Subject: Robot for fixing facade brackets at slab edges

Hello,

We install curtain walling on tower blocks. Our fitters hang brackets on anchor channels at open slab edges, leaning over the guardrail in harnesses. We want a two-armed construction robot that parks behind the rail, finds the channel, holds the bracket and tightens its nuts. We expect 30 machines a year. This is a premium product: reliability comes before price, though we will compare offers.

The rail is 1.1 m high. The channel is at floor level, up to 600 mm ahead of the parked machine. Our usual bracket is 136 x 236 x 12 mm and weighs 1.3 kg with two tee bolts; others weigh up to 4 kg. Nuts are 18 mm across flats and need up to 80 N m. A bracket must end within 6 mm of its surveyed place. Each arm should carry 20 kg at its flange, tool included, and the flange must follow ISO 9409-1-80-6-M8 so that we can add tools.

The machine travels in site hoists and through doorways. With the arms left aside, keep it within 1,050 mm wide, 1,650 mm long and 2,050 mm high, and the whole under 900 kg. A crane must be able to lift it. It drives at 0.4 m/s or more over grit, hoses and plywood covers, on slopes up to 5 degrees.

It works outdoors in rain and concrete dust, for eight hours on one charge, and charges overnight from a 230 V, 10 A socket. Emergency stops must meet PL d, and one must be worn by the operator.

You would build it in a machine-building shop with welding, machining and assembly, backed by the usual regional suppliers of sheet metal, castings, mouldings, printed parts, extrusions, electronics and surface treatment.

Regards,
Head of site equipment

The designer's answer:

## What the slab edge asks for

x runs rearward from the carrier's front and z up from the floor. Three cases set the sizes:

- **Reach:** over a 1.1 m rail, then down to floor level 600 mm ahead.
- **Load:** 20 kg at each flange, a 4 kg bracket far out on its gripper, and 80 N m of nut reaction.
- **Stability:** about 750 kg must stand still with both arms out over the edge.

## Where the arms sit, and what they stand on

| Choice | Taken | Alternative, and why it loses |
|---|---|---|
| Arm bases | Front face, 1,305 mm up, first axis level | On the 1,440 mm deck the shoulder is 1,676 mm up and at least 122 mm behind the front. The channel is then √(1,676² + 722²) = 1,825 mm away, more than the arm's own 1,750 mm, so only a tool stretched out ahead would get there |
| Running gear | Rubber tracks, 622 mm on the ground | Four wheels with 100 x 50 mm patches press with 370 kPa on plywood covers; the tracks' tread bars press with about 110 kPa |
| Working stance | Four powered jacks | The tracks' front contact is only about 210 mm ahead of the estimated centre of gravity, and rubber gives under a moving arm |
| Right arm's tools | One at a time, from three docks | Carrying nut runner and nut gripper beside the scanner adds at least 2.4 kg. At 0.6 m that is 14 N m of a wrist that holds 83 |

On the front face the shoulder axis lies 256 mm ahead of the carrier, so the channel is √(1,305² + 344²) = 1,350 mm away. Links of 862 and 728.7 mm and a wrist offset of 159.3 mm give 1,750 mm. The shoulder's underside is 1,218 mm up, above the rail.

The jacks stand 1,282 mm apart lengthways and 852 mm across. With the centre of gravity estimated 490 mm behind the front, weight holds the robot down with 7.36 kN x 0.458 m = 3.4 kN m about the front jacks. Two level, loaded arms tip it with about 1.8 kN m. Each front jack then bears about 3 kN of its 6 kN.

## Joints that must hold still over a drop

Six axes per arm use three sizes of one module: frameless motor, strain wave gear at 101:1, crossed roller bearing and spring-applied brake. Holding torque is motor torque x 101 x 0.75.

| Axes | Payload's share of the load | Motor holds | Gear: life / peak | Brake holds |
|---|---|---|---|---|
| 1, 2 | 20 kg x 9.81 x 1.81 m = 355 N m | 644 N m | 345 / 738 N m | 1,010 N m |
| 3 | 20 kg x 9.81 x 0.95 m = 186 N m | 356 N m | 178 / 433 N m | 505 N m |
| 4 to 6 | 20 kg x 9.81 x 0.22 m = 43 N m | 83 N m | 52 / 107 N m | 131 N m |

The flange is furthest from the shoulder axis, at 1.81 m, when the wrist turns it outward. With the arm's own weight the level shoulder then asks an estimated 650 N m. That is slightly more than its motor holds for good and above the gear's life figure, though under its peak, so full load at full stretch is for short moves only.

A 4 kg bracket lies 0.74 m from axis 4 and asks 29 N m. Tool and wrist raise that to an estimated 73 N m.

Dowels carry the torque across each joint's seam. On the large joints five of 8 mm share 738 N m: 738 / (5 x 0.0675) = 2.2 kN each, or 43 MPa in shear.

The arms bolt to a 20 mm plate on two solid 40 mm bars, 224 mm apart. One loaded arm gives about 870 N m, so 3.9 kN at each bar, shared by three M8 screws.

## Grip, nuts and finding the channel

The left gripper's pads open to 60 mm. Each jaw travels 24 mm to a 12 mm bracket and has 6 mm in reserve. Check valves must keep the grip if air fails; they aren't in the model yet.

The right arm carries a stereo camera and changes between scanner, nut runner and nut gripper. A dowel and a diamond pin locate each bolted face from beam to gripper, and the changer has two pins of its own, so a tool returns to its place. A survey prism on the carrier ties the robot to the site's grid. A force sensor sits behind each flange.

## Tracks, energy and stopping

The sprocket moves 14 x 50 = 700 mm of track a turn; at 270°/s that is 0.525 m/s. A 5° slope asks 641 N x 0.111 m / 2 = 36 N m of each 120 N m gearmotor. Turning on the spot at a friction of 0.7 asks about 124 N m, within the 300 N m peak.

Two bought batteries hold 2 x 51.2 V x 100 Ah = 10.2 kWh, which lasts 8.5 h at 1.2 kW. They lie low in the hull and leave through the front hatch. The 25 A charger needs 200 Ah / 25 A = 8 hours.

Two buttons and a worn radio stop open a PL d relay. It cuts the drives' supply and dumps the air; brakes and the tool changer's lock hold. The nut gripper has no check valves and could then drop a nut over the edge, so it needs them too.

## Making thirty a year

Thirty robots need 60 to 180 of most arm pieces, too few for dies.

| Pieces | Material | Process, and what it asks |
|---|---|---|
| Hull, fenders, docks, guards | S235 | Laser cut, some bent; flat parts with drilled threads |
| Frame | S235 tube 40 x 40 x 3 | Sawn and welded; bolts pass welded crush tubes |
| Panels, deck | 5052, 2 and 3 mm | Laser cut; the door's louvres are punched |
| Joint housings | A356 | Sand cast round one core, seats milled |
| Arm tubes, feet, tool flanges | 6061 | Turned |
| Motor shafts, large output flanges | 42CrMo4 | Turned; shaft seats ground |
| Smaller output flanges | 7075 | Turned |
| Wheels, sprockets | 6061 | Turned; sprocket gaps milled |
| Lids, sleeves, camera arm | PA12 | Powder printed, painted |
| Tool beams; head blocks | 6063; 6061 | Sawn section; milled |
| Bracket fingers | 7075 | Milled |

Motors, gears, bearings, brakes, tracks, jacks, batteries, changers and grippers are bought.

## Cables through and round the arms

A 48 V and data harness runs from board to board through the hollow joints, whose bores are 17 mm, or 11 mm in the wrists. Air, Ethernet and 24 V need more room, so they run outside in a 40 mm conduit on swivelling clips. The conduit can be changed without opening a joint, but it limits how far the arm may turn.

## Building it and getting back in

1. Build and close the joint modules, setting both encoder rings with one gauge.
2. Weld and paint hull and frame; fit drives, wheels, tracks and batteries.
3. Bolt on the frame; slide in the floor and fit its units, then the shelf and its units; bolt on the jacks.
4. Fit the arm plate, deck and panels.
5. Build each arm from the foot outward, pin the seams, close the lids, add tools and calibrate.

Forty-four lever latches hold the side, door, box-front and lower rear panels. All but the box-front panel, which also has two screws, open without tools. The idlers slide back 30 mm to release a track.

## Against the brief

| Target | Verdict |
|---|---|
| Within 1,050 x 1,650 x 2,050 mm | Met: 954 x 1,462 x 1,850 mm over jack feet, stop button, conduit glands, prism bracket and parked tools |
| Under 900 kg | Met by estimate: 750 kg, to be weighed |
| Channel 600 mm ahead | Met in distance: 1,350 mm of 1,750 mm; the path over the rail is to be tested |
| Clearing the 1.1 m rail | To be tested: the shoulder clears by 118 mm, but the conduit's loop hangs to about 1,140 mm |
| 20 kg at each flange | Missed at full stretch: the shoulder asks about 650 N m there and its motor holds 644 for good; nearer in, to be tested. Axes 1 and 2 need motors that give 9.5 N m for good, a tenth more than the estimate's 650 / (101 x 0.75) = 8.6 N m; their room in the housing and the gear's life at that load have to be worked out, and may ask for a larger, heavier joint. So has the life of axis 3's gear, of which the payload alone asks 186 N m against 178 |
| Brackets to 4 kg | Met by estimate for holding and slow moves: 73 of the 83 N m that the wrist's motor holds, but above its gear's life figure of 52, so that gear's life at the real duty must be worked out |
| 80 N m on nuts | To be tested: the runner gives it through an 18.2 mm socket that fits the 18 mm nuts, but a wrist axis in line with it has only 27 N m of its peak left for the tool's weight, so the pose matters and has to be planned for each nut |
| Within 6 mm | To be tested, as is finding the channel; the errors of survey, scanner and arm have to be added up first |
| Flange ISO 9409-1-80-6-M8 | Met for threads, recess and pin; the outside is 103 mm, not the standard's 100, so tools must centre in the recess. The tool flange's front rim must be turned down to 100 mm |
| 0.4 m/s, 5° slopes | Met: 0.525 m/s, 36 of 120 N m |
| Grit, hoses and covers | To be tested |
| Crane lift | Met: four M12 points for 1 t rings; if two opposite ones took all the weight, the front one would bear about 4.1 kN, or 8.2 of its 9.8 kN on slings 60° off upright |
| Eight hours; overnight charge | To be tested: 8.5 h at an estimated 1.2 kW leaves little in hand, even on new batteries, so larger ones are needed unless the measured draw is lower; charging takes eight hours or slightly more, at 25 A x 51.2 V = 1.3 kW of the socket's 2.3 kW |
| Rain and dust | Missed by the link boxes, the rest to be tested: the joints have seals but no proven rating, and the cabinet's fan is IP54. The range cameras' link boxes have open fan grilles, and must give way to sealed, fanless ones |
| PL d stops | To be assessed as a whole; the relay and radio stop are rated PL d |
| 30 a year, premium price | Processes suit the volume; not costed. Reliability isn't shown: service life needs a sum and an endurance run |

Other trade-offs: the joints have no hard stops and rely on stored turn counts. This stays open: the control must lock an axis whose count is lost until a fitter has set it again. The left gripper has no dock, so a fitter changes it. The jack feet don't swivel, so rough ground loads their edges. A foot that rocks or slips at the slab edge could let the robot tip, so each needs a ball joint that bears the jack's 6 kN, and a thin rubber sole. Their height takes nothing from the lift, only from the 100 mm by which a raised foot clears the floor; the hull clears it by 55 mm.

The model that follows doesn't yet have these changes to shoulder motors, flange, link boxes, grippers and jack feet. I hold back its release for all five: the last two because people could be hurt, the others because the brief asks for them.

design.py (build123d, millimetres) builds the pieces and their assembly, and ends with product, the parts list, where each made piece names the folder of its shop programs. Part 1 of 6:

FILE: design.py
"""Two-arm slab-edge construction robot: a tracked carrier, a panelled cabinet and two six-axis arms with their tools."""

import math
from collections import defaultdict
from functools import cache
from typing import NamedTuple

from build123d import *


# ---------------------------------------------------------------- standards
PITCH = {3: 0.5, 4: 0.7, 5: 0.8, 6: 1.0, 8: 1.25, 10: 1.5, 12: 1.75, 16: 2.0}
CLEAR = {3: 3.4, 4: 4.5, 5: 5.5, 6: 6.6, 8: 9, 10: 11, 12: 13.5, 16: 17.5}
TAP_DRILL = {3: 2.5, 4: 3.3, 5: 4.2, 6: 5, 8: 6.8, 10: 8.5, 12: 10.2, 16: 14}
CAP_HEAD = {3: 5.5, 4: 7, 5: 8.5, 6: 10, 8: 13, 10: 16, 12: 18, 16: 24}  # ISO 4762
COUNTERBORE = {3: 6.5, 4: 8, 5: 10, 6: 11, 8: 15, 10: 20}
BUTTON_HEAD = {3: 5.7, 4: 7.6, 5: 9.5, 6: 10.5}  # ISO 7380
SUNK_HEAD, SUNK_BORE = {3: 6.72, 4: 8.96, 5: 11.2}, {3: 7, 4: 9.2, 5: 11.5}  # ISO 10642, and the drill that lets the head in deep
KEY = {3: 2.5, 4: 3, 5: 4, 6: 5, 8: 6, 10: 8, 12: 10, 16: 14}
NUT, LOCK_COLLAR = {5: 4.7, 8: 6.8, 10: 8.4, 16: 14.8}, {5: 1.5, 8: 2.4, 10: 3}  # ISO 4032, ISO 7040
RIVET_NUT = {5: (7, 13, 7), 6: (9, 16, 8)}  # body, length, thread
CLOSED_END = (3, 1.5)  # more thread in a closed rivet nut, and the room and the wall under it
BEARINGS = {"6701": (12, 18, 4), "ET2418": (18, 24, 4), "6803": (17, 26, 5), "6805": (25, 37, 7), "6205": (25, 52, 15)}  # bore, outside, width
TERMINAL_THICK, TERMINAL_LONG = 0.8, 16  # DIN 46234 5-2.5
DRILL_POINT = 118
LEAD = 0.5  # lead-in chamfer of bores and spigots
SLIP = 0.02  # off the radius of a spigot that slips in
PILOT = 0.07  # the same for a pilot of 70 mm and more
GLUE = 0.03  # bond line
REGISTER, REGISTER_HIGH = 0.01, 1.5  # the pilots that centre a gear's members on each other: play on the radius, and height
WHEEL_TIGHT, JOURNAL_TIGHT = 0.02, 0.003  # on the radius of a bearing's seats: P7, which an aluminium wheel needs when warm and which takes bearings of clearance C3, and k5

# ---------------------------------------------------------------- arm
SHOULDER_HEIGHT, UPPER_ARM, FOREARM = 236.3, 862, 728.7
WRIST_1, WRIST_2, WRIST_3 = 201, 159.3, 154.3
UPPER_ARM_OFFSET, FOREARM_OFFSET = 260, 43
SEAM = {1: 95, 2: 120, 3: 148, 4: 135, 5: 76, 6: 93}  # where each joint parts, along its own axis
ELBOW_RANGE = 160  # the forearm meets the upper arm beyond it; all other axes turn 360 each way
POSE = {"left": (176, 163, 107, 4, -99, -3), "right": (180, 158, -113, 45, -90, 180)}
GEAR_RATIO = 101  # ratio 100 gear, flexspline fixed, circular spline driven
JOINT_GAP, RING_LAND, RING_THICK, RING_LAP, RING_STRETCH, RING_LIP = 1, 0.5, 1.2, 2.5, 0.85, 0.35
WEAR_WIDTH, WEAR_DEPTH, WEAR_TIGHT = 3, 2.5, 0.045
CAST_CORNER = 3  # between a wall and a ledge
BEND = 0.7  # centre line radius of an elbow, in housing radii
LID_FACE, LID_LONG, LID_WIDE = 0.36, 0.95, 0.69  # lid seat's height and the lid's half axes, in housing radii
LID_SLOPE, LID_THICK, LID_RIB, LID_PAD, LID_BOSS, LID_FLOOR, LID_SCREW = 20, 3, 4, 5, 11, 2, 3
GASKET, GASKET_SQUEEZED, LID_STOP = 2, 1.4, 2.7  # closed-cell foam; bosses of this radius stop the lid on its seat
WAVE_SPRING, TUBE_STOP, ENCODER_GAP = 1.5, 1, 1.4  # fitted height, 3 when free; shoulder over the centre tube; from ring to board
MAGNET_RINGS, MAGNET_EDGE = (2, 4), 1.4  # thickness of output ring and motor ring; from a track to its ring's edge
HUB_REACH, HUB_FLANGE, HUB_PLAY = 2.5, (3, 1), 0.8  # the encoder hub behind the brake; width and thickness of its flange; its room for setting
BRIDGE_SPAN, BRIDGE_SCREWS, BRIDGE_SCREW = (210, 292), (216, 277), (3, 30)  # angles of the heat bridge under the board's switches, and of its screws
BRIDGE_FLAT = (238, 3.5)  # angle and depth of the flat that passes the rim of the lid's window
BRIDGE_PLAY, BRIDGE_WINDOW, FILLER = 0.5, 8, 1  # to the brake; width of the way for the motor's leads; the filled gap to the board
FACE_SEAL = (3, 4.5)  # V-ring: height of its section, width as fitted
FOOT_RADIUS, FOOT_RIM, FOOT_CIRCLE, FOOT_BOLT, FOOT_SEAT, FOOT_HOLLOW = 122.5, 20, 105, 10, 16, 88
FLARE_START, FLARE_END = 24, 165
TUBE_WALL, SPIGOT_WALL, BOARD_THICK, STANDOFF, CENTRE_WALL = 5, 7, 1.6, 7, 0.5
FLANGE_CIRCLE, FLANGE_RECESS, FLANGE_BOLT, FLANGE_PIN = 40, 25, 8, 8  # ISO 9409-1-80-6-M8
CAP_LENGTH, CAP_FLOOR, SENSOR_RADIUS, SENSOR_LENGTH, SENSOR_CIRCLE = 22, 5, 32, 20, 17
SENSOR_PILOT, SENSOR_PIN, SENSOR_PIN_CIRCLE = (10, 3), (5, 10), 26
SKIRT = (4.5, 15)  # wall and depth of the tool flange's skirt round the sensor
SKIRT_GAP, SKIRT_PLAY, SKIRT_LEAD = 0.5, 0.3, (0.7, 2)  # the skirt stands free of the wrist cap's face and of its collar; its lead-in for the O-ring
CAP_COLLAR = (3.7, 8)  # wall and height of the wrist cap's collar inside the skirt
O_RING, O_RING_SQUEEZED, O_RING_GROOVE = 2.5, 2, (3, 3.3)  # cord, free and fitted; the groove's height above the cap's face, and its width


class JointSize:
    """One size of joint module. Its z runs along the axis from the seam, the output on the plus side."""

    def __init__(self, **sizes):
        vars(self).update(sizes)
        self.land = self.radius - RING_LAND
        self.ring = round(SUNK_HEAD[self.radial] + 3)
        self.radial_seat = self.flange + round(1.2 * self.radial)
        self.register = round(self.fixed_circle - CLEAR[self.fixed_screw[0]] / 2 - 1.5)
        self.journal, self.seat, self.race = BEARINGS[self.ball][0] / 2, BEARINGS[self.ball][1] / 2, BEARINGS[self.ball][2]
        self.z_spline = -self.spline
        self.z_roller = self.z_spline - self.roller
        self.z_brim = self.z_roller - self.brim
        self.z_shoulder = self.z_brim - self.collar
        self.z_plate = self.z_brim - self.plate
        self.z_stack = self.z_plate - 1.5 - self.coil
        self.z_floor = self.z_stack - self.stack - self.coil - 2
        self.z_spring = self.z_floor - self.race - WAVE_SPRING
        self.z_back = self.z_spring - 1.5
        self.z_brake = self.z_back - self.brake_length
        self.z_hub = self.z_brake - HUB_REACH
        self.z_tail = self.z_hub + BEARINGS[self.steady][2] + self.rib + HUB_PLAY
        self.z_board = self.z_brake - STANDOFF
        self.z_magnet = self.z_board + ENCODER_GAP
        self.can = self.stator + 3.5
        self.tube_seat = self.land - TUBE_WALL + 0.5


# rated is the gear's figure for its life at 2000 rpm; standing, it bears its peak. The motors hold 640, 355 and 83 N m for good, at 75 % efficiency,
# steady: the bearing of the centre tube; rib: the thickness of its shoulder in the encoder hub; hub, disc_hub: the lengths of that hub and of the brake disc's
# tracks: radii of master and nonius track on the output ring, then on the motor ring
LARGE = JointSize(tag="L", gear=40, radius=87, wall=6, bore=82, fixed_circle=76.5, fixed_screw=(6, 55), fixed_count=12, out_circle=59.5, out_screw=(8, 45),
                   flange=67.5, flange_height=16, web=9, radial=5, radial_length=16, radial_count=12, pin=(8, 28, 12), pinned=(0, 2, 4, 6, 9), pitch=51, spline=17, roller=30, brim=4, collar=10, plate=5,
                   stator=60, rotor=44, drum=24, stack=32, coil=6, ball="6805", tight=0.02, fittings="large", hollow=9.5, tube=9, steady="ET2418", rib=0.8, hub=12, seal=5, brake=47, brake_length=19, disc_hub=9, brake_screw=(4, 16),
                   board=42, board_circle=37.5, tracks=((15.3, 11.7), (26.1, 22.5)), spigot=24, tube_leg=89, ledge=14, rated=345, peak=738, speed=120, harness=5.5, socket=33, terminal=(7.2, 2.4), peg=(36.3, 2.35, 3))
MEDIUM = JointSize(tag="M", gear=32, radius=72, wall=5, bore=67, fixed_circle=62, fixed_screw=(5, 45), fixed_count=8, out_circle=48.5, out_screw=(6, 40),
                    flange=55, flange_height=13, web=8, radial=4, radial_length=12, radial_count=8, pin=(6, 24, 10), pinned=(0, 2, 4, 7), pitch=41, spline=14, roller=24, brim=4, collar=8, plate=4,
                    stator=47, rotor=35, drum=20, stack=28, coil=5, ball="6805", tight=0.02, fittings="large", hollow=9.5, tube=9, steady=LARGE.steady, rib=LARGE.rib, hub=LARGE.hub, seal=5, brake=43, brake_length=17, disc_hub=7, brake_screw=(4, 16),
                    board=42, board_circle=37.5, tracks=LARGE.tracks, spigot=22, tube_leg=76, ledge=12, rated=178, peak=433, speed=150, harness=5.5, socket=33, terminal=LARGE.terminal, peg=LARGE.peg)
SMALL = JointSize(tag="S", gear=20, radius=52, wall=4, bore=45, fixed_circle=41.5, fixed_screw=(3, 35), fixed_count=8, out_circle=30.25, out_screw=(4, 25),
                   flange=35, flange_height=10, web=7, radial=3, radial_length=10, radial_count=8, pin=(4, 24, 9), pinned=(0, 2, 4, 7), pitch=25, spline=9, roller=17, brim=3, collar=6, plate=3,
                   stator=34, rotor=25, drum=13, stack=13, coil=4, ball="6803", tight=0.015, fittings="small", hollow=6.5, tube=6, steady="6701", rib=0, hub=9, seal=4, brake=31, brake_length=13, disc_hub=6, brake_screw=(3, 12),
                   board=31, board_circle=26.5, tracks=((13, 9.4), (20.4, 16.4)), spigot=18, tube_leg=62, ledge=11, rated=52, peak=107, speed=210, harness=4, socket=24, terminal=(4.6, 1.15), peg=(27.2, 2.5, 1.7))
JOINT = {1: LARGE, 2: LARGE, 3: MEDIUM, 4: SMALL, 5: SMALL, 6: SMALL}
LEAD_ANGLE, BRAKE_LEAD_ANGLE = 270, 90  # where the leads of motor and brake reach the board
LOOP_SOCKET, SOCKET_HEIGHT = -35, 7  # where the loop out of the centre tube plugs into the board


class Housing(NamedTuple):
    """A cast housing: one leg along z, one along x. A leg holds a "module", has a "lip" for an output flange or a "spigot" for a tube."""

    size: JointSize
    z_leg: str
    z_length: float
    x_leg: str
    x_length: float
    tee: bool = False


SHOULDER = Housing(LARGE, "module", SHOULDER_HEIGHT - SEAM[1], "lip", SEAM[2], tee=True)
UPPER_ARM_ROOT = Housing(LARGE, "module", UPPER_ARM_OFFSET - SEAM[2], "spigot", LARGE.tube_leg)
ELBOW = Housing(MEDIUM, "module", UPPER_ARM_OFFSET - SEAM[3], "spigot", MEDIUM.tube_leg)
FOREARM_ROOT = Housing(MEDIUM, "lip", SEAM[3] - FOREARM_OFFSET, "spigot", MEDIUM.tube_leg)
FIRST_WRIST = Housing(SMALL, "module", SEAM[4] - FOREARM_OFFSET, "spigot", SMALL.tube_leg)
SECOND_WRIST = Housing(SMALL, "module", SEAM[5], "lip", WRIST_1 - SEAM[4])
THIRD_WRIST = Housing(SMALL, "module", SEAM[6], "lip", WRIST_2 - SEAM[5], tee=True)

# ---------------------------------------------------------------- tools (z from the flange's face, x toward the work)
# kg. The arm's rating holds at the flange, and falls with the load's distance from it. The fingers grip 285 beyond the flange and 440 off axis 6,
# where they are rated for GRIP_LOAD: with the tool it asks 73 N m of axis 4, which holds 83 for good and has a brake of 131
PAYLOAD, GRIP_LOAD = 20, 4
ADAPTER_RADIUS, ADAPTER_THICK = 50, 16
SLEEVE_RADIUS, SLEEVE_LENGTH = 53, 112
PROFILE, PORT, BEAM_END = 50, 11, 245
BEAM_TAPS = (190, 210)
CAMERA_ARM_TAPS = (187, 205)  # their counterbores keep 3 mm of wall in the camera arm
HEAD, HEAD_LENGTH, HEAD_COVER, COVER_SCREWS = 60, 80, (34, 3), (24, 14)
TOOL_LINE = BEAM_END + HEAD_LENGTH / 2
CHANGER_RADIUS, MASTER_THICK, TOOL_PLATE_THICK, CHANGER_CIRCLE, MASTER_HOLES = 36, 24, 16, 30, (20, 12)
SPACER_RADIUS, SPACER_FLANGE, SPACER_HOLES = 19, 12, 10
SPACERS = {"Gripper spacer": (130, 0), "Nut gripper spacer": (140, 90)}  # length, and the turn of the gripper on it; the second is as long as a counterbore reaches
TOOL_PIN, MASTER_PINS, PLATE_PINS, GRIPPER_PINS = (6, 20), 26, 29, 12  # a dowel and a diamond pin locate each face from adapter to gripper: their size, and their radii
SPACER_BORE, HEAD_SLOT = (32, 105), (12, 30)  # they lighten the tool: the spacer's flat-bottomed bore, and the head block's slot by width and centres
CHANGER_BOSS, CHANGER_PIN, CHANGER_MODULE = (13, 10), (3, 9), (14, 30)  # radius and height; the block of contacts and air ports
NUT_RUNNER, RUNNER_COLLAR, NUT_TRAVEL = 172, (51, 50, 10), 12
GRIPPER, JAW_OPEN, JAW_THICK, JAW_TRAVEL, JAW_ROD = (70, 90, 98), 80, 30, 30, (7, 27)
FINGER_WIDTH, FINGER_TIP, FINGER_KNEES, FINGER_LENGTH = 64, 30, (84, 150), 265
FINGER_ROOT, FINGER_PAD = 18, 8  # the finger tapers from its drilled root, which bears the whole moment of the grip, to its pad
NUT_GRIPPER, NUT_JAW, NUT_FINGER = (46, 50, 150), 31, (50, 24, 22)
SCANNER, SCANNER_BEAM, SCANNER_TAPS = (150, 35, 105), 265, (165, 245)
CAMERA_AT, CAMERA_TILT, CAMERA_HEAD, CAMERA_BASE, CAMERA_ARM = (168, 66), 44, (62, 100, 46), 48, 36
HUB_SIZE, HUB_AT = (78, 48, 22), 125
LINK_BOX, LINK_BOX_AT, LINK_SCREWS, LINK_FAN = (20, 46, 50), 150, 20, (5, 14)
CONDUIT, STRAP_WIDTH, STRAP_THICK, CLIP_FOOT, CLIP_STAND = 40, 14, 2.5, 6, 32

# ---------------------------------------------------------------- cabinet
LENGTH, WIDTH = 1360, 900
SILL, WAIST, DECK, ROOF, DOOR_BOTTOM = 490, 1010, 1440, 1816, 310
BOX_FRONT, LOWER_FRONT, LOWER_REAR, UPPER_SEAM, LOWER_SEAM = 1046, 60, 1288, 762, 732
PANEL, DECK_THICK, SHELF, PANEL_GAP = 2, 3, 3, 2
EDGE_BREAK = 0.3  # chamfer round panels, deck, roof, arm plate and hull plates; it is cut but not drawn
TUBE, TUBE_THICK, TUBE_CORNER, CRUSH_TUBE = 40, 3, 4, (16, 2.5)
SEAL_FREE, SEAL, SEAL_WIDE = 3, 2, 14  # foam tape behind each latched panel: as sold, as squeezed, and its width
SIDE, BOX_FRAME = WIDTH / 2 - PANEL - SEAL, BOX_FRONT + PANEL + SEAL  # outside of the frame
UPSTAND, JAMB, FRONT_JAMB, REAR_JAMB = 25, 3, 50, 22
JACK_LEAD = (381, 940)  # where a jack's lead leaves the cabinet: y, and z at the front jacks
INNER = SIDE - TUBE
WAIST_TOP, DECK_TOP, ROOF_TOP = WAIST + 10, DECK - DECK_THICK, ROOF - DECK_THICK  # tops of the rails
ARM_Y, ARM_Z, ARM_PLATE, RING_RADIUS, RING_PLATE, RING_CIRCLE, CABLE_HOLE = 315, 1305, 20, 132, 20, 125, 40
PLATE_BOLTS, GLAND_AT, GLAND = (65, 200, 392), (110, 1345), 50
GLAND_THREAD = ARM_PLATE + 9  # M50 x 1.5
DOOR_WIDTH, DOOR_FOOT, LOUVRE, LOUVRE_PITCH, LOUVRE_ROWS, LOUVRE_LOW = 730, 580, (100, 14, 6), (130, 37), 10, 553
LATCH, LATCH_CUT, LATCH_RAIL = (35, 85, 3), (28, 76, 0.5), 45
LATCH_PIVOT, LATCH_CUP, LATCH_PAWL, LATCH_OPEN = (28, -3), 10, (12, 8), 40
DOCKS, DOCK_OUT, DOCK_THICK = (85, -73, -231), 76, 6  # for the right arm's three tools; the left arm keeps its gripper
DOCK_PIN, DOCK_KNURL, DOCK_PIN_AT = (5, 26), 0.04, (10.5, 29.5)  # two pointed pins go up through a parked tool's flange
STAND_AT, STAND, TRAY_AT, TRAY, ROUTER_AT, ROUTER = (300, -330), (180, 60, 78), (540, -330), (270, 120, 38), (925, -330), (220, 170, 55)
BRACKET, STAND_LEAD, STAND_KEY = (136, 12, 236), 4, (20, 20, 46)
DRAIN, DECK_GLAND = 5, (19, 8, 25)  # the holes that let rain out of stand, tray and router; the gland's hexagon, thread and height
LIFT_Y, LIFT_THREAD, LIFT_SOCKET, BLANK = 370, (12, 26), 20, (9, 3, 14)  # four sockets for the crane's swivel hoist rings, 1 t each; head and shank of the screws that close them

# ---------------------------------------------------------------- undercarriage
HULL_Y, HULL_THICK, HULL_BOTTOM, HULL_FLOOR, HULL_PLATE = 270, 8, 55, (170, 1130), 6
HULL_NOSE, HULL_TAIL = (100, 110), (1270, 250)
LASHING_EYE, LASHING_AT = 26, ((128, 220), (1242, 300))  # for the shackles that lash the robot down or tow it
HOLD_HOLE, HOLD_BEHIND = 8, 58  # the hull side's tooling holes, and how far the first lies behind the idler
HATCH_BAR, HATCH_SCREWS, HATCH_PIN, HATCH_PIN_Z = 20, (24, 210, 396), (8, 60), 360
HANDLE, HANDLE_Z, TOP_PLATE = (120, 45, 14), 330, 180
FENDER, SKIRT_BOTTOM, SKIRT_FRONT = 4, 385, 160
TRACK_Y, TRACK_WIDTH, TRACK_THICK, TREAD = 360, 150, 12, 10
WHEEL_WIDTH, WHEEL_DISH, LUG, LUG_GROOVE = 80, 10, (10, 30), (12, 34)
WHEEL_FLOAT = 0.5  # only the inner bearing of a wheel sits on its shoulder; the outer one stops on the spacer, this far from its own
IDLER_RADIUS, ROAD_RADIUS, SPROCKET_RADIUS, SPROCKET_TEETH = 100, 70, 105, 14
TRACK_INSIDE = TRACK_THICK + TREAD
TRACK_PITCH, TRACK_LUGS = 50, 45  # along the steel cord
CORD = SPROCKET_TEETH * TRACK_PITCH / (2 * math.pi) - SPROCKET_RADIUS  # the cord's depth in the belt
IDLER_AT, SPROCKET_AT = (278, TRACK_INSIDE + IDLER_RADIUS), (1030, 233)  # the idler stands where the track is taut
CARRIER, CARRIER_BOLTS, TAKE_UP, SLACKEN = (55, 85, 50, 15), (38, 35), 10, 30  # ahead of the idler, behind it, half height, thickness; its travel each way
TENSION_BLOCK, TENSION_GAP, TENSION_SCREW = (20, 60), 19, (8, 60)
ROAD_AT = [*((x, TRACK_INSIDE + ROAD_RADIUS) for x in (500, 700, 900)), (520, SPROCKET_AT[1] + SPROCKET_RADIUS - ROAD_RADIUS)]
DRIVE_SHAFT, DRIVE_PILOT, DRIVE_CIRCLE, DRIVE_KEY, BRAKE_LEVER = 15, 40, 58, (8, 7, 50), (-178, 120)
JACK, JACK_BOTTOM, JACK_TOP, JACK_ROD, JACK_STROKE, JACK_BOLTS = (56, 44), 340, 975, 14, 150, (600, 900)
JACK_FOOT = (50, 30)
JACK_LIFT, JACK_GUIDE = 50, 130  # stroke that is left below the tracks, and rod inside the jack
BATTERY, BATTERY_X, BATTERY_STOP = (520, 225, 240), 600, (400, 20)
PAD_THICK, PAD_SQUEEZED = 5, 4  # rubber under the battery straps
BUMPER_Z = 130
GUARD_X, GUARD_Z, POST_THICK, GUARD_THICK = 190, 225, 6, 4


# ================================================================ features
class Drilled(NamedTuple):
    """A hole from "at" along "way": d to its full depth, tapped "tap" to "thread", with a countersink or a counterbore (d, depth)."""

    at: tuple
    way: tuple
    d: float
    depth: float
    tap: float = 0
    thread: float = 0
    sink: float = 0
    pocket: tuple = ()
    blind: bool = False
    reamed: bool = False


DOWN, UP = (0, 0, -1), (0, 0, 1)


def clearance(at, way, size, depth, sunk=False, pocket=0):
    return Drilled(tuple(at), tuple(way), CLEAR[size], depth, sink=SUNK_HEAD[size] + 0.1 if sunk else 0, pocket=(COUNTERBORE[size], pocket) if pocket else ())


def tapped(at, way, size, thread, through=False):
    return Drilled(tuple(at), tuple(way), TAP_DRILL[size], thread + (0 if through else 3 * PITCH[size]), size, thread, blind=not through)


def rivet_hole(at, way, size, wall):
    return Drilled(tuple(at), tuple(way), RIVET_NUT[size][0], wall, sink=RIVET_NUT[size][0] + 2)


def plain(at, way, d, depth):
    return Drilled(tuple(at), tuple(way), d, depth)


def dowel_hole(at, way, d, depth):
    return Drilled(tuple(at), tuple(way), d, depth, blind=True, reamed=True)


def moved(holes, place):
    return [h._replace(at=tuple((place * Pos(*h.at)).position), way=direction(place, h.way)) for h in holes]


def direction(place, way):
    return tuple((place * Pos(*way)).position - place.position)


def polar(radius, angle, z=0):
    return radius * math.cos(math.radians(angle)), radius * math.sin(math.radians(angle)), z


def spread(count, start=0):
    return [start + k * 360 / count for k in range(count)]


def corners(x, y):
    return [(x, y), (-x, y), (-x, -y), (x, -y)]


def frame(origin, x, z):
    return Location(Plane(origin, x_dir=x, z_dir=z))


def outline(points, plane=Plane.XY):
    """A face through the corners (u, v); a third number rounds that corner."""
    with BuildSketch() as sketch:
        Polygon(*[p[:2] for p in points], align=None)
        for u, v, radius in (p for p in points if len(p) == 3):
            fillet(sketch.vertices().sort_by_distance((u, v, 0))[0], radius)
    face = sketch.face()
    return plane * (face if face.normal_at().Z > 0 else -face)


def broken(points):
    """A turned profile (r, z); a third number chamfers that corner."""
    out = []
    for k, p in enumerate(points):
        if len(p) == 2:
            out.append(p)
            continue
        for q in (points[k - 1], points[(k + 1) % len(points)]):
            f = p[2] / math.dist(p[:2], q[:2])
            out.append((p[0] + (q[0] - p[0]) * f, p[1] + (q[1] - p[1]) * f))
    return out


def half_section(points):
    return outline(broken(points), Plane.XZ)


def turned(profile, holes=()):
    """A profile revolved about z, then drilled."""
    with BuildPart() as piece:
        revolve(half_section(profile), Axis.Z)
        drill(holes)
    return piece.part


def sector(inner, outer, start, end):
    """A part of a ring, between two angles."""
    arc = lambda radius, a, b: Edge.make_three_point_arc(polar(radius, a), polar(radius, (a + b) / 2), polar(radius, b))
    return Face(Wire([arc(outer, start, end), Edge.make_line(polar(outer, end), polar(inner, end)), arc(inner, end, start), Edge.make_line(polar(inner, start), polar(outer, start))]))


def band(inner, outer, low, high):
    return [(inner, low), (outer, low), (outer, high), (inner, high)]


def hole_profile(h):
    r, mouth, lift = h.d / 2, (h.tap or h.d) / 2, 0.2
    start = [(h.pocket[0] / 2, -lift), (h.pocket[0] / 2, h.pocket[1]), (mouth, h.pocket[1])] if h.pocket else [(h.sink / 2 + lift, -lift), (mouth, h.sink / 2 - mouth)] if h.sink else [(mouth, -lift)]
    wall = [(mouth, h.thread), (r, h.thread), (r, h.depth)] if h.tap and h.blind else [(mouth, h.depth)]
    return [(0, -lift), *start, *wall, (0, h.depth + h.blind * r / math.tan(math.radians(DRILL_POINT / 2)))]


def drill(holes):
    """Takes the holes out of the piece in hand."""
    if holes:
        tools = [Solid.revolve(Face(Wire.make_polygon([polar(r, 40, z) for r, z in hole_profile(h)])), 360, Axis.Z) for h in holes]
        add([tool.moved(Location(Plane(h.at, z_dir=h.way))) for tool, h in zip(tools, holes)], mode=Mode.SUBTRACT)


def threads(holes):
    """The tapped holes of a bought unit."""
    return [{"male": False, "d": h.tap, "pitch": PITCH[h.tap], "from": list(h.at), "to": list(Vector(h.at) + Vector(h.way) * h.thread)} for h in holes if h.tap]


def male_thread(d, pitch, length):
    return {"male": True, "d": d, "pitch": pitch, "from": [0, 0, 0], "to": [0, 0, -length]}


def plate(points, thick, holes=(), windows=()):
    """A flat piece on z = 0. windows: (x, y, width, height, corner radius)."""
    with BuildPart() as piece:
        with BuildSketch():
            add(outline(points))
            for x, y, width, height, radius in windows:
                with Locations((x, y)):
                    RectangleRounded(width, height, radius, mode=Mode.SUBTRACT)
        extrude(amount=thick)
        drill(holes)
    return piece.part


def box_outline(x0, y0, x1, y1, radius=2):
    return [(x0, y0, radius), (x1, y0, radius), (x1, y1, radius), (x0, y1, radius)]


ON_FLOOR = (Align.CENTER, Align.CENTER, Align.MIN)
FROM_X = (Align.MIN, Align.CENTER, Align.CENTER)


# ================================================================ standard parts
def socket_screw(head, size, length, key, top, depth):
    tip = size / 10
    with BuildPart() as screw:
        revolve(half_section([(0, -length), (size / 2 - tip, -length), (size / 2, tip - length), *head, (0, top)]), Axis.Z)
        with BuildSketch(Plane.XY.offset(top)):
            RegularPolygon(key / 2, 6, major_radius=False)
        extrude(amount=-depth, mode=Mode.SUBTRACT)
    return screw.part


@cache
def make_cap_screw(size, length):
    return socket_screw([(size / 2, 0), (CAP_HEAD[size] / 2, 0), (CAP_HEAD[size] / 2, size, size / 10)], size, length, KEY[size], size, size / 2)


@cache
def make_button_screw(size, length):
    r, high = BUTTON_HEAD[size] / 2, 0.55 * size
    return socket_screw([(size / 2, 0), (r, 0), (r, 0.15 * high), (0.85 * r, 0.55 * high), (0.45 * r, high)], size, length, 0.6 * size, high, 0.6 * high)


@cache
def make_sunk_screw(size, length):
    r = SUNK_HEAD[size] / 2
    return socket_screw([(size / 2, size / 2 - r), (r, 0)], size, length, 0.6 * size, 0, 0.35 * size)


@cache
def make_nut(size):
    with BuildPart() as nut:
        with BuildSketch():
            RegularPolygon(CAP_HEAD[size] / 2, 6, major_radius=False)
            Circle(size / 2, mode=Mode.SUBTRACT)
        extrude(amount=NUT[size])
        if size in LOCK_COLLAR:
            revolve(half_section(band(size / 2, CAP_HEAD[size] / 2 - 0.5, NUT[size], NUT[size] + LOCK_COLLAR[size])), Axis.Z)
    return nut.part


def rivet_nut_threads(size):
    _, length, thread = RIVET_NUT[size]
    return [tapped((0, 0, thread - length), DOWN, size, thread, through=True)]


@cache
def make_rivet_nut(size):
    body, length, thread = RIVET_NUT[size]
    r = body / 2 + 0.02  # swollen in its hole; the bulge behind the wall is left out
    return turned([(size / 2, -length), (r, -length, 0.3), (r, -1), (r + 1, 0), (size / 2 + 0.1, 0), (size / 2 + 0.1, thread - length), (size / 2, thread - length)])


def closed_nut_threads(size):
    _, length, thread = RIVET_NUT[size]
    return [tapped((0, 0, thread - length), DOWN, size, thread + CLOSED_END[0])]


def make_closed_rivet_nut(size):
    """Its end is shut and its head sealed, so that no water passes it."""
    (body, length, thread), (more, wall) = RIVET_NUT[size], CLOSED_END
    r, floor = body / 2 + 0.02, -length - more - wall
    return turned([(0, floor - wall), (r, floor - wall, 0.3), (r, -1), (r + 1, 0), (size / 2 + 0.1, 0), (size / 2 + 0.1, thread - length), (size / 2, thread - length), (size / 2, floor), (0, floor)])


def make_blanking_screw():
    (radius, high, length), size = BLANK, LIFT_THREAD[0]
    return socket_screw([(size / 2, 0), (radius, 0), (radius, high, 1)], size, length, size / 2, high, size / 2)


def make_ring_terminal():
    with BuildPart() as terminal:
        with BuildSketch():
            SlotCenterToCenter(1, 9)
            with Locations((10, 0)):
                Rectangle(12, 5)
            Circle(2.65, mode=Mode.SUBTRACT)
        extrude(amount=TERMINAL_THICK)
        with Locations((7, 0, 2)):
            Box(TERMINAL_LONG - 7, 5, 4, align=FROM_X)
    return terminal.part


@cache
def make_ring(inner, outer, length):
    return turned(band(inner, outer, 0, length))


@cache
def make_dowel(d, length):
    return turned([(0, 0), (d / 2, 0, 0.6), (d / 2, length, 0.6), (0, length)])


@cache
def make_bearing_ring(number, outer):
    bore, outside, width = BEARINGS[number]
    split = bore / 2 + 0.16 * (outside - bore)
    if outer:
        return turned([(split + 0.1, 0.3), (outside / 2 - 0.16 * (outside - bore), 0.3), (outside / 2 - 0.16 * (outside - bore), 0), (outside / 2, 0, 0.3), (outside / 2, width, 0.3),
                       (outside / 2 - 0.16 * (outside - bore), width), (outside / 2 - 0.16 * (outside - bore), width - 0.3), (split + 0.1, width - 0.3)])
    return turned([(bore / 2, 0, 0.3), (split, 0), (split, width), (bore / 2, width, 0.3)])


# ================================================================ joint module
def fixed_circle(j, z):
    return [polar(j.fixed_circle, a, z) for a in spread(j.fixed_count, 180 / j.fixed_count)]


def out_circle(j, z):
    return [polar(j.out_circle, a, z) for a in spread(j.radial_count)]


def radial_places(j, radius, z):
    """The screws under a flat ring, each with the way it points; none lies in an elbow's inner corner."""
    return [(polar(radius, a, z), polar(-1, a)) for a in spread(j.radial_count, 180 / j.radial_count)]


def seam_places(j, radius, z, pins, hand=1):
    """Those of the places round an output flange that take dowels, or else screws. hand: -1 on a piece that faces the flange."""
    return [((x, hand * y, z), (u, hand * v, 0)) for k, ((x, y, _), (u, v, _)) in enumerate(radial_places(j, radius, z)) if (k in j.pinned) == pins]


def brake_circle(j, z):
    return [polar(j.board_circle, a, z) for a in spread(3)]


def standoff_circle(j, z):
    return [polar(j.board_circle, a, z) for a in spread(3, 60)]


def lead_hole(j, z, depth):
    return plain(polar(j.board_circle, LEAD_ANGLE, z), UP, j.harness + 2, depth)


def motor_housing_profile(j):
    pilot, top = j.register - REGISTER, j.z_brim + REGISTER_HIGH - 0.2
    return [(j.seat - 2, j.z_back, 0.3), (j.can, j.z_back, 1), (j.can, j.z_shoulder), (j.bore - 0.2, j.z_shoulder, 1), (j.bore - 0.2, j.z_brim, LEAD), (pilot, j.z_brim), (pilot, top, 0.3),
            (j.stator + 2, top, LEAD), (j.stator + 2, j.z_plate), (j.stator, j.z_plate, LEAD), (j.stator, j.z_stack - j.stack), (j.stator - 1.5, j.z_stack - j.stack),
            (j.stator - 1.5, j.z_floor), (j.seat + GLUE / 2, j.z_floor, LEAD), (j.seat + GLUE / 2, j.z_spring), (j.seat - 2, j.z_spring)]


def bridge_circle(j, z):
    return [polar((j.brake + BRIDGE_PLAY + j.can) / 2, a, z) for a in BRIDGE_SCREWS if j is not SMALL]


def motor_housing_holes(j):
    wall, grip = j.z_floor - j.z_back, BRIDGE_SCREW[1] - (j.z_back - j.z_board - FILLER)
    return [*(tapped(p, UP, BRIDGE_SCREW[0], grip + 1) for p in bridge_circle(j, j.z_back)),
            *(clearance((x, y, j.z_shoulder), UP, j.fixed_screw[0], j.collar) for x, y, _ in fixed_circle(j, 0)),
            *(tapped(p, UP, j.brake_screw[0], wall, through=True) for p in brake_circle(j, j.z_back)), lead_hole(j, j.z_back, wall)]


def make_motor_housing(j):
    return turned(motor_housing_profile(j), motor_housing_holes(j))


def bearing_plate_profile(j):
    lip = j.z_plate + j.race
    nose = lip + 1.5 + j.seal
    rim = j.stator + 2 + 2 * j.tight
    return [(j.seat + REGISTER, j.z_plate, LEAD), (rim, j.z_plate, LEAD), (rim, j.z_brim, 0.3), (j.seat + 3, j.z_brim), (j.seat + 3, nose, LEAD),
            (j.seat - 1, nose, LEAD), (j.seat - 1, lip + 1.5), (j.seat - 2, lip + 1.5), (j.seat - 2, lip), (j.seat + REGISTER, lip)]


def make_bearing_plate(j):
    return turned(bearing_plate_profile(j))


def cam_seat(j):
    """Front and rear of the wave generator."""
    return -2.5, j.z_spline - 3


def ground_seats(j):
    """Radius of the stubs that carry wave generator, brake disc and encoder hub, and of the journals."""
    return j.journal - 0.5 + j.tight, j.journal + JOURNAL_TIGHT


def motor_shaft_profile(j):
    (stub, journal), abut, rear = ground_seats(j), j.journal + 1.3, j.z_stack - j.stack
    return [(j.hollow, j.z_tail, 0.3), (stub, j.z_tail, 0.3),
            (stub, j.z_floor - j.race - 1), (journal, j.z_floor - j.race - 1, 0.3), (journal, j.z_floor),
            (abut, j.z_floor), (abut, rear), (j.drum - GLUE, rear, LEAD), (j.drum - GLUE, j.z_stack), (j.drum + 1.5, j.z_stack), (j.drum + 1.5, j.z_stack + 2), (abut, j.z_stack + 2),
            (abut, j.z_plate), (journal, j.z_plate), (journal, cam_seat(j)[1], 0.3), (stub, cam_seat(j)[1]), (stub, cam_seat(j)[0], 0.3), (j.hollow, cam_seat(j)[0], 0.3)]


def make_motor_shaft(j):
    return turned(motor_shaft_profile(j))


def output_flange_profile(j):
    dish, recess, floor = j.flange - 19, j.tube + FACE_SEAL[0] + 0.5, cam_seat(j)[0] + FACE_SEAL[1]
    return [(j.tube + GLUE, floor, 0.3), (recess, floor), (recess, -1.5, 0.3), (j.pitch + 1 - SLIP, -1.5, LEAD), (j.pitch + 1 - SLIP, 0), (j.flange - PILOT, 0, 0.3), (j.flange - PILOT, j.flange_height, LEAD),
            (dish, j.flange_height, LEAD), (dish, j.web), (j.tube - CENTRE_WALL, j.web, 0.3), (j.tube - CENTRE_WALL, j.web - TUBE_STOP), (j.tube + GLUE, j.web - TUBE_STOP)]


def output_flange_holes(j):
    grip = j.radial_length - (j.radial_seat - j.flange)
    return [*(clearance(p, DOWN, j.out_screw[0], j.flange_height) for p in out_circle(j, j.flange_height)),
            *(tapped(p, way, j.radial, grip + 1.5) for p, way in seam_places(j, j.flange, j.ring / 2, False)),
            *(dowel_hole(p, way, j.pin[0], j.pin[2] + 1) for p, way in seam_places(j, j.flange, j.ring / 2, True))]


def make_output_flange(j):
    return turned(output_flange_profile(j), output_flange_holes(j))


def make_face_seal(j):
    """Its lip runs on the end of the motor shaft, and keeps the gear's grease out of the shaft's bore."""
    face, bore = cam_seat(j)[0], 0.96 * j.tube
    back, outer = face + FACE_SEAL[1], j.tube + FACE_SEAL[0]
    return turned([(bore, back), (outer, back), (outer, face + 2.1), (j.tube + 0.8, face + 1.7), (j.hollow + 1.2, face - 0.3), (j.hollow + 0.6, face - 0.3), (bore, face + 1.5)])


def make_lead_bush(j):
    bore, r, length = j.harness / 2 + 0.2, j.harness / 2 + 1.1, j.z_floor - j.z_back
    return turned([(bore, -length), (r, -length, 0.3), (r, 0), (r + 0.9, 0), (r + 0.9, 1), (bore, 1)])


def centre_tube_profile(j):
    return [(j.tube - CENTRE_WALL, j.z_magnet), (j.tube, j.z_magnet, 0.3), (j.tube, j.web - TUBE_STOP), (j.tube - CENTRE_WALL, j.web - TUBE_STOP)]


def make_centre_tube(j):
    """Its bore passes the harness with its plugs on, one after the other. Its outside is ground, and floats in the inner ring of its bearing."""
    return turned(centre_tube_profile(j))


def motor_ring_radii(j):
    return j.tracks[1][1] - MAGNET_EDGE, j.tracks[1][0] + MAGNET_EDGE


def encoder_hub_profile(j):
    """z from its rear face."""
    (_, outside, width), (wide, thick) = BEARINGS[j.steady], HUB_FLANGE
    seat, bore, outer, pilot, ledge = outside / 2 + GLUE / 2, j.journal - 0.5, j.journal + 2.5, motor_ring_radii(j)[0] - GLUE, j.z_magnet + MAGNET_RINGS[1] - j.z_hub
    shoulder = [(bore, width + j.rib), (seat - 0.7, width + j.rib), (seat - 0.7, width)] if j.rib else [(bore, width)]
    return [(seat, 0, 0.3), (pilot, 0, 0.3), (pilot, ledge), (pilot + wide, ledge), (pilot + wide, ledge + thick), (outer, ledge + thick), (outer, j.hub, 0.3), (bore, j.hub, LEAD), *shoulder, (seat, width)]


def make_encoder_hub(j):
    """It carries the motor's encoder ring, and behind the shaft's end the ball bearing that steadies the centre tube."""
    return turned(encoder_hub_profile(j))


@cache
def make_pull_dowel(d, length):
    """DIN 7979 D: the thread in its outer end takes the puller."""
    return turned([(0, 0), (d / 2, 0, 0.5), (d / 2, length, 0.3), (0.3 * d, length), (0.3 * d, length - d - 2), (0, length - d - 2)])


def wear_ring_profile(j):
    """Once the seam is closed it is captive between its shoulder and the next link."""
    return [(j.radius - WEAR_DEPTH - WEAR_TIGHT, -JOINT_GAP - WEAR_WIDTH, LEAD), (j.land - 0.1, -JOINT_GAP - WEAR_WIDTH), (j.land - 0.1, -JOINT_GAP), (j.radius - WEAR_DEPTH - WEAR_TIGHT, -JOINT_GAP)]


def make_wear_ring(j):
    return turned(wear_ring_profile(j))


def make_flat_ring(j):
    """Its lip presses on the wear ring; its bead is under size, and is stretched onto the land."""
    bead = j.land - RING_STRETCH
    return turned([(j.land - RING_LIP, -RING_LAP), (j.land + RING_THICK, -RING_LAP, 0.4), (j.land + RING_THICK, j.ring - 0.5, 0.4), (bead, j.ring - 0.5), (bead, 0.5), (j.land + 0.3, 0.5)])


def make_stator(j):
    front, rear, gap = j.z_stack, j.z_stack - j.stack, j.rotor + 0.5
    inner = min(gap + 0.5, j.board_circle - 4)
    return turned([(inner, rear - j.coil), (j.stator - 2.5, rear - j.coil, 1.5), (j.stator - 2.5, rear), (j.stator - GLUE, rear, LEAD), (j.stator - GLUE, front), (j.stator - 2.5, front),
                   (j.stator - 2.5, front + j.coil, 1.5), (gap, front + j.coil, 1.5), (gap, rear - 2), (inner, rear - 2)])


def make_rotor(j):
    return turned([(j.drum, j.z_stack - j.stack), (j.rotor, j.z_stack - j.stack), (j.rotor, j.z_stack), (j.drum, j.z_stack, LEAD)])


def make_flexspline(j):
    """Its brim sits on the motor housing's pilot, and has a pilot of its own in the output bearing."""
    floor, top = j.z_brim + REGISTER_HIGH, j.z_roller + REGISTER_HIGH - 0.2
    profile = [(j.pitch - 0.6, floor), (j.register, floor), (j.register, j.z_brim, 0.3), (j.bore - 0.2, j.z_brim, LEAD), (j.bore - 0.2, j.z_roller), (j.register - REGISTER, j.z_roller),
               (j.register - REGISTER, top, 0.3), (j.pitch, top), (j.pitch, -2), (j.pitch - 0.6, -2)]
    return turned(profile, [clearance(p, DOWN, j.fixed_screw[0], j.brim) for p in fixed_circle(j, j.z_roller)])


def make_circular_spline(j):
    """It is centred in the rim of the bearing's inner ring."""
    pilot, step = j.flange - 1.5 - REGISTER, j.z_spline + 2 * REGISTER_HIGH
    profile = [(j.pitch + 0.1, j.z_spline), (pilot, j.z_spline, 0.3), (pilot, step), (j.flange - 0.2, step), (j.flange - 0.2, 0, LEAD), (j.pitch + 1, 0, LEAD), (j.pitch + 1, -1.8), (j.pitch + 0.1, -1.8)]
    return turned(profile, [clearance(p, DOWN, j.out_screw[0], j.spline) for p in out_circle(j, 0)])


def make_wave_generator(j):
    front, rear = cam_seat(j)
    return turned([(j.journal - 0.5, rear, LEAD), (j.journal + 4, rear), (j.journal + 4, j.z_spline), (j.pitch - 0.7, j.z_spline, LEAD), (j.pitch - 0.7, front, LEAD), (j.journal - 0.5, front)])


def race(j, play):
    """The vee in which the crossed rollers run."""
    r, middle = j.flange + 0.5 + play, j.z_spline - j.roller / 2
    return [(r, middle - 2.5), (r + 2.5, middle), (r, middle + 2.5)]


def roller_threads(j):
    return [tapped(p, DOWN, j.out_screw[0], j.out_screw[1] - j.flange_height - j.spline + 2) for p in out_circle(j, j.z_spline)]


def make_roller_inner(j):
    low, rim = j.z_roller + REGISTER_HIGH + 1, j.z_spline + 2 * REGISTER_HIGH - 0.5
    return turned([(j.pitch + 1.5, low), (j.flange + 0.5, low), *race(j, 0), (j.flange + 0.5, rim), (j.flange - 1.5, rim, 0.3), (j.flange - 1.5, j.z_spline), (j.pitch + 1.5, j.z_spline)], roller_threads(j))


def make_roller_outer(j):
    floor = j.z_roller + REGISTER_HIGH
    profile = [(j.flange + 0.6, floor), (j.register, floor), (j.register, j.z_roller, 0.3), (j.bore - SLIP, j.z_roller, LEAD), (j.bore - SLIP, j.z_spline, LEAD), (j.flange + 0.6, j.z_spline), *race(j, 0.1)[::-1]]
    return turned(profile, [clearance(p, DOWN, j.fixed_screw[0], j.roller) for p in fixed_circle(j, j.z_spline)])


def make_shaft_seal(j):
    z = j.z_plate + j.race + 1.5
    return turned([(j.journal, z + j.seal - 1.5), (j.journal + 1, z + 1), (j.journal + 1, z), (j.seat - 0.9, z, 0.4), (j.seat - 0.9, z + j.seal), (j.journal + 1, z + j.seal), (j.journal, z + j.seal - 1)])


def brake_seat(j):
    """Where the heads of the brake's screws bear."""
    return j.z_back - j.brake_screw[1] + 1.75 * j.brake_screw[0]


def brake_holes(j):
    return [*(clearance(p, UP, j.brake_screw[0], j.brake_length, pocket=brake_seat(j) - j.z_brake) for p in brake_circle(j, j.z_brake)),
            *(tapped(p, UP, 3, 7) for p in standoff_circle(j, j.z_brake)), lead_hole(j, j.z_brake, j.brake_length)]


def make_brake(j):
    hub, disc = j.journal + 3.5, j.board_circle - 5
    return turned([(hub, j.z_brake), (j.brake, j.z_brake, LEAD), (j.brake, j.z_back, LEAD), (hub, j.z_back), (hub, j.z_back - 2), (disc, j.z_back - 2), (disc, j.z_back - 5), (hub, j.z_back - 5)], brake_holes(j))


def make_brake_disc(j):
    hub, disc = j.journal + 3, j.board_circle - 5.5
    return turned([(j.journal - 0.5, j.z_back - j.disc_hub), (hub, j.z_back - j.disc_hub), (hub, j.z_back - 4.9), (disc, j.z_back - 4.9), (disc, j.z_back - 2.1), (hub, j.z_back - 2.1), (hub, j.z_back), (j.journal - 0.5, j.z_back, LEAD)])


def make_motor_encoder(j):
    """Both rings have two tracks of narrow poles, whose field dies away within 2 mm, so that neither head sees the other ring."""
    return turned(band(*motor_ring_radii(j), j.z_magnet, j.z_magnet + MAGNET_RINGS[1]))


def make_output_encoder(j):
    """It slides on the centre tube, and is bonded where the setting gauge holds it."""
    front = j.z_magnet + MAGNET_RINGS[0]
    return turned([(j.tube + GLUE, j.z_magnet), (j.tracks[0][0] + MAGNET_EDGE, j.z_magnet), (j.tracks[0][0] + MAGNET_EDGE, front), (j.tube + GLUE, front, 0.3)])


def bridge_outline(j, inner):
    angle, depth = BRIDGE_FLAT
    with BuildSketch() as section:
        add(sector(inner, j.can, *BRIDGE_SPAN))
        with Locations(polar(j.can, angle)):
            Rectangle(2 * depth, 2 * j.can, rotation=angle, mode=Mode.SUBTRACT)
    return section.face()


def bridge_outlines(j):
    """The whole of a heat bridge, and its leg."""
    return bridge_outline(j, motor_ring_radii(j)[1] + 1), bridge_outline(j, j.brake + BRIDGE_PLAY)


def bridge_window(j):
    """The ends of the slot that passes the motor's leads."""
    x, y, _ = polar(j.board_circle, LEAD_ANGLE)
    return (x - j.terminal[0], y), (x + j.terminal[0], y)


def bridge_holes(j):
    return [clearance(p, DOWN, BRIDGE_SCREW[0], j.z_back - j.z_board - FILLER) for p in bridge_circle(j, j.z_back)]


def make_heat_bridge(j):
    """Its tongue lies under the board's switches and shunts, and its leg leads their heat past the brake into the motor housing."""
    (whole, leg), low = bridge_outlines(j), j.z_board + FILLER
    with BuildPart() as bridge:
        with BuildSketch(Plane.XY.offset(low)):
            add(whole)
            with Locations(polar(j.board_circle, LEAD_ANGLE)):
                SlotCenterToCenter(2 * j.terminal[0], BRIDGE_WINDOW, mode=Mode.SUBTRACT)
        extrude(amount=j.z_brake - BRIDGE_PLAY - low)
        with BuildSketch(Plane.XY.offset(low)):
            add(leg)
        extrude(amount=j.z_back - low)
        drill(bridge_holes(j))
    return bridge.part


def make_gap_filler(j):
    """It goes on as a paste and cures in place, so that it doesn't bend the board."""
    with BuildPart() as filler:
        with BuildSketch():
            add(sector(motor_ring_radii(j)[1] + 1.5, j.board - 1, *BRIDGE_SPAN))
            with Locations(polar(j.board_circle, LEAD_ANGLE)):
                SlotCenterToCenter(2 * j.terminal[0], BRIDGE_WINDOW, mode=Mode.SUBTRACT)
        extrude(amount=FILLER)
    return filler.part


@cache
def make_standoff():
    with BuildPart() as standoff:
        with BuildSketch():
            RegularPolygon(2.5, 6, major_radius=False)
        extrude(amount=STANDOFF)
        Cylinder(1.5, 5, align=(Align.CENTER, Align.CENTER, Align.MAX))
        drill([Drilled((0, 0, STANDOFF), DOWN, 3, 5.5)])
    return standoff.part

def make_drive_board(j):
    with BuildPart() as board:
        with BuildSketch():
            Circle(j.board)
            Circle(j.tube - CENTRE_WALL, mode=Mode.SUBTRACT)
            with Locations(*[p[:2] for p in standoff_circle(j, 0)]):
                Circle(1.6, mode=Mode.SUBTRACT)
            with Locations(*[(k * j.terminal[0], j.board_circle) for k in (-1, 0, 1)]):  # the motor's leads
                Circle(j.terminal[1] / 2, mode=Mode.SUBTRACT)
            with Locations(*[(j.peg[0], side * j.peg[1]) for side in (1, -1)]):  # the pegs of the link socket
                Circle(j.peg[2] / 2, mode=Mode.SUBTRACT)
        extrude(amount=BOARD_THICK)
    return board.part


# ================================================================ links
Z_LEG, X_LEG = Location(), frame((0, 0, 0), (0, 0, 1), (1, 0, 0))


def legs(h):
    return [(h.z_leg, h.z_length, Z_LEG), (h.x_leg, h.x_length, X_LEG)]


def lid_place(h):
    """The middle of the lid's seat; z points out of the housing, x along the lid."""
    r = h.size.radius
    if h.tee:
        slope = math.radians(LID_SLOPE)
        return frame((0, 0, r * math.tan(slope) - r + LID_THICK + 1), (math.cos(slope), 0, -math.sin(slope)), (-math.sin(slope), 0, -math.cos(slope)))
    return frame((0, 0, 0), (1, 0, -1), (-1, 0, -1)) * Pos(0, 0, round(LID_FACE * r))


def lid_screws(h):
    # A flat lid has enough of them to keep its gasket squeezed all round
    r = h.size.radius
    return [polar(r - 7, a) for a in (spread(8, 22.5) if h.size is LARGE else spread(4, 45))] if h.tee else [(way * (round(LID_LONG * r) - 5), 0, 0) for way in (1, -1)]


def oval(long, wide):
    """Four arcs, with these half axes."""
    end = round(0.8 * wide, 1)
    flank = ((long - end) ** 2 + wide**2 - end**2) / (2 * (wide - end))
    joint = Vector(long - end, 0) + Vector(long - end, flank - wide).normalized() * end
    x, y = joint.X, joint.Y
    return Face(Wire([Edge.make_three_point_arc(*arc) for arc in (((x, -y), (long, 0), (x, y)), ((x, y), (0, wide), (-x, y)), ((-x, y), (-long, 0), (-x, -y)), ((-x, -y), (0, -wide), (x, -y)))]))


def lid_outline(h):
    r = h.size.radius
    return oval(round(r / math.cos(math.radians(LID_SLOPE))) - 1, r - 1) if h.tee else oval(round(LID_LONG * r), round(LID_WIDE * r))


def lid_window(h):
    r = h.size.radius
    return Face(Wire.make_circle(r - 11)) if h.tee else oval(round(LID_LONG * r) - 9, round(LID_WIDE * r) - 4)


def elbow_body(radius, bend, z_length, x_length):
    """Two round legs that meet in a sharp inner corner and a full outer bend."""
    half = math.sqrt(radius**2 - bend**2)
    with BuildPart() as body:
        with BuildSketch(Plane.XY.offset(bend)):
            with BuildLine():
                ThreePointArc((bend, half), (-radius, 0), (bend, -half))
                Line((bend, -half), (bend, half))
            make_face()
        revolve(axis=Axis((bend, 0, bend), (0, -1, 0)), revolution_arc=90)
        add([Solid.make_cylinder(radius, length - bend, Plane(place * Pos(0, 0, bend))) for length, place in ((z_length, Z_LEG), (x_length, X_LEG))])
    return body.part


def housing_body(h, wall, z_length, x_length):
    """The outside of a housing, or with a wall the room in it, not yet cut at the lid's seat."""
    r = h.size.radius
    with BuildPart() as body:
        if h.tee:
            add([Solid.make_cylinder(r - wall, z_length + r + 5, Plane.XY.offset(-r - 5)), Solid.make_cylinder(r - wall - 0.2, x_length, Plane(X_LEG))])
        else:
            add(elbow_body(r - wall, BEND * r, z_length, x_length))
    return body.part


def leg_levels(j, kind, length):
    """Where a leg's full outside ends, and where its cored room ends."""
    return {"module": (length - JOINT_GAP, length + j.z_shoulder - j.ledge), "lip": (length, length - j.flange_height - 3), "spigot": (length, length - 6)}[kind]


def leg_bore(j, kind, length):
    """The machined inside of a leg, from its end inward."""
    end, room = leg_levels(j, kind, length)
    if kind == "module":
        return [(j.bore + LEAD, end), (j.bore, end - LEAD), (j.bore, length + j.z_shoulder), (j.can + 1, length + j.z_shoulder), (j.can + 1, room)]
    if kind == "lip":
        return [(j.flange + LEAD, end), (j.flange, end - LEAD), (j.flange, length - j.flange_height), (j.flange - 1, length - j.flange_height), (j.flange - 1, length - j.flange_height - j.out_screw[0] - 1.5)]
    return [(j.tube_seat - SPIGOT_WALL, length + j.spigot), (j.tube_seat - SPIGOT_WALL, room - 2)]


def leg_holes(j, kind, length):
    if kind == "module":
        return [tapped(p, DOWN, j.fixed_screw[0], j.ledge, through=True) for p in fixed_circle(j, length + j.z_shoulder)]
    if kind == "lip":
        return lip_holes(j, length - j.ring / 2, -1)
    return [tapped(p, way, j.radial, SPIGOT_WALL + 0.5, through=True) for p, way in radial_places(j, j.tube_seat, length + j.ring / 2 + RING_LAP)]


def lip_holes(j, z, hand):
    """Bores for the heads, and countersunk holes in their points. The dowels between them carry torque and tilting moment; their holes are reamed through lip and flange together."""
    wide, sink = SUNK_BORE[j.radial], SUNK_BORE[j.radial] - 2
    seat = j.radial_seat - (SUNK_HEAD[j.radial] + 0.1 - sink) / 2
    deep = j.land - seat - (wide - sink) / 2 / math.tan(math.radians(DRILL_POINT / 2))
    return [*(Drilled(p, way, wide, deep, blind=True) for p, way in seam_places(j, j.land, z, False, hand)),
            *(Drilled(p, way, CLEAR[j.radial], seat - j.flange + 0.3, sink=sink) for p, way in seam_places(j, seat, z, False, hand)),
            *(Drilled(p, way, j.pin[0], j.land - j.flange + 0.5, reamed=True) for p, way in seam_places(j, j.land, z, True, hand))]


def lid_holes(h):
    return [tapped(p, DOWN, LID_SCREW, 6) for p in lid_screws(h)]


def housing_room(h):
    """What the core leaves hollow between the legs' ends and the pad under the lid."""
    j, seat = h.size, lid_place(h)
    with BuildPart() as room:
        add(housing_body(h, j.wall, h.z_length, h.x_length))
        for kind, length, place in legs(h):
            level, wall = leg_levels(j, kind, length)[1], j.radius - j.wall
            split(bisect_by=Plane(place * Pos(0, 0, level)), keep=Keep.BOTTOM)
            if kind != "spigot":
                revolve(place * half_section([(wall - CAST_CORNER - 1, level + 1), (wall + 1, level - CAST_CORNER - 1), (wall + 1, level + 1)]), Axis(place), mode=Mode.SUBTRACT)
        split(bisect_by=Plane(seat * Pos(0, 0, -LID_PAD - 5 * h.tee)), keep=Keep.BOTTOM)
        if not h.tee:
            for x, _, _ in lid_screws(h):
                boss = outline([(x, 4.5), (x + math.copysign(20, x), 5.5), (x + math.copysign(20, x), -5.5), (x, -4.5)], Plane(seat)).fuse(Plane(seat) * Face(Wire.make_circle(4.5, Plane((x, 0, 0)))))
                extrude(boss, amount=LID_BOSS, dir=direction(seat, DOWN), mode=Mode.SUBTRACT)
        if h.z_leg == "module":  # room for the motor
            revolve(half_section(band(0, j.can + 1.5, h.z_length + j.z_back - 1, leg_levels(j, h.z_leg, h.z_length)[1])), Axis.Z)
        extrude(Plane(seat) * lid_window(h), amount=LID_PAD + 7 * h.tee + 0.5, dir=direction(seat, DOWN))
    return room.part
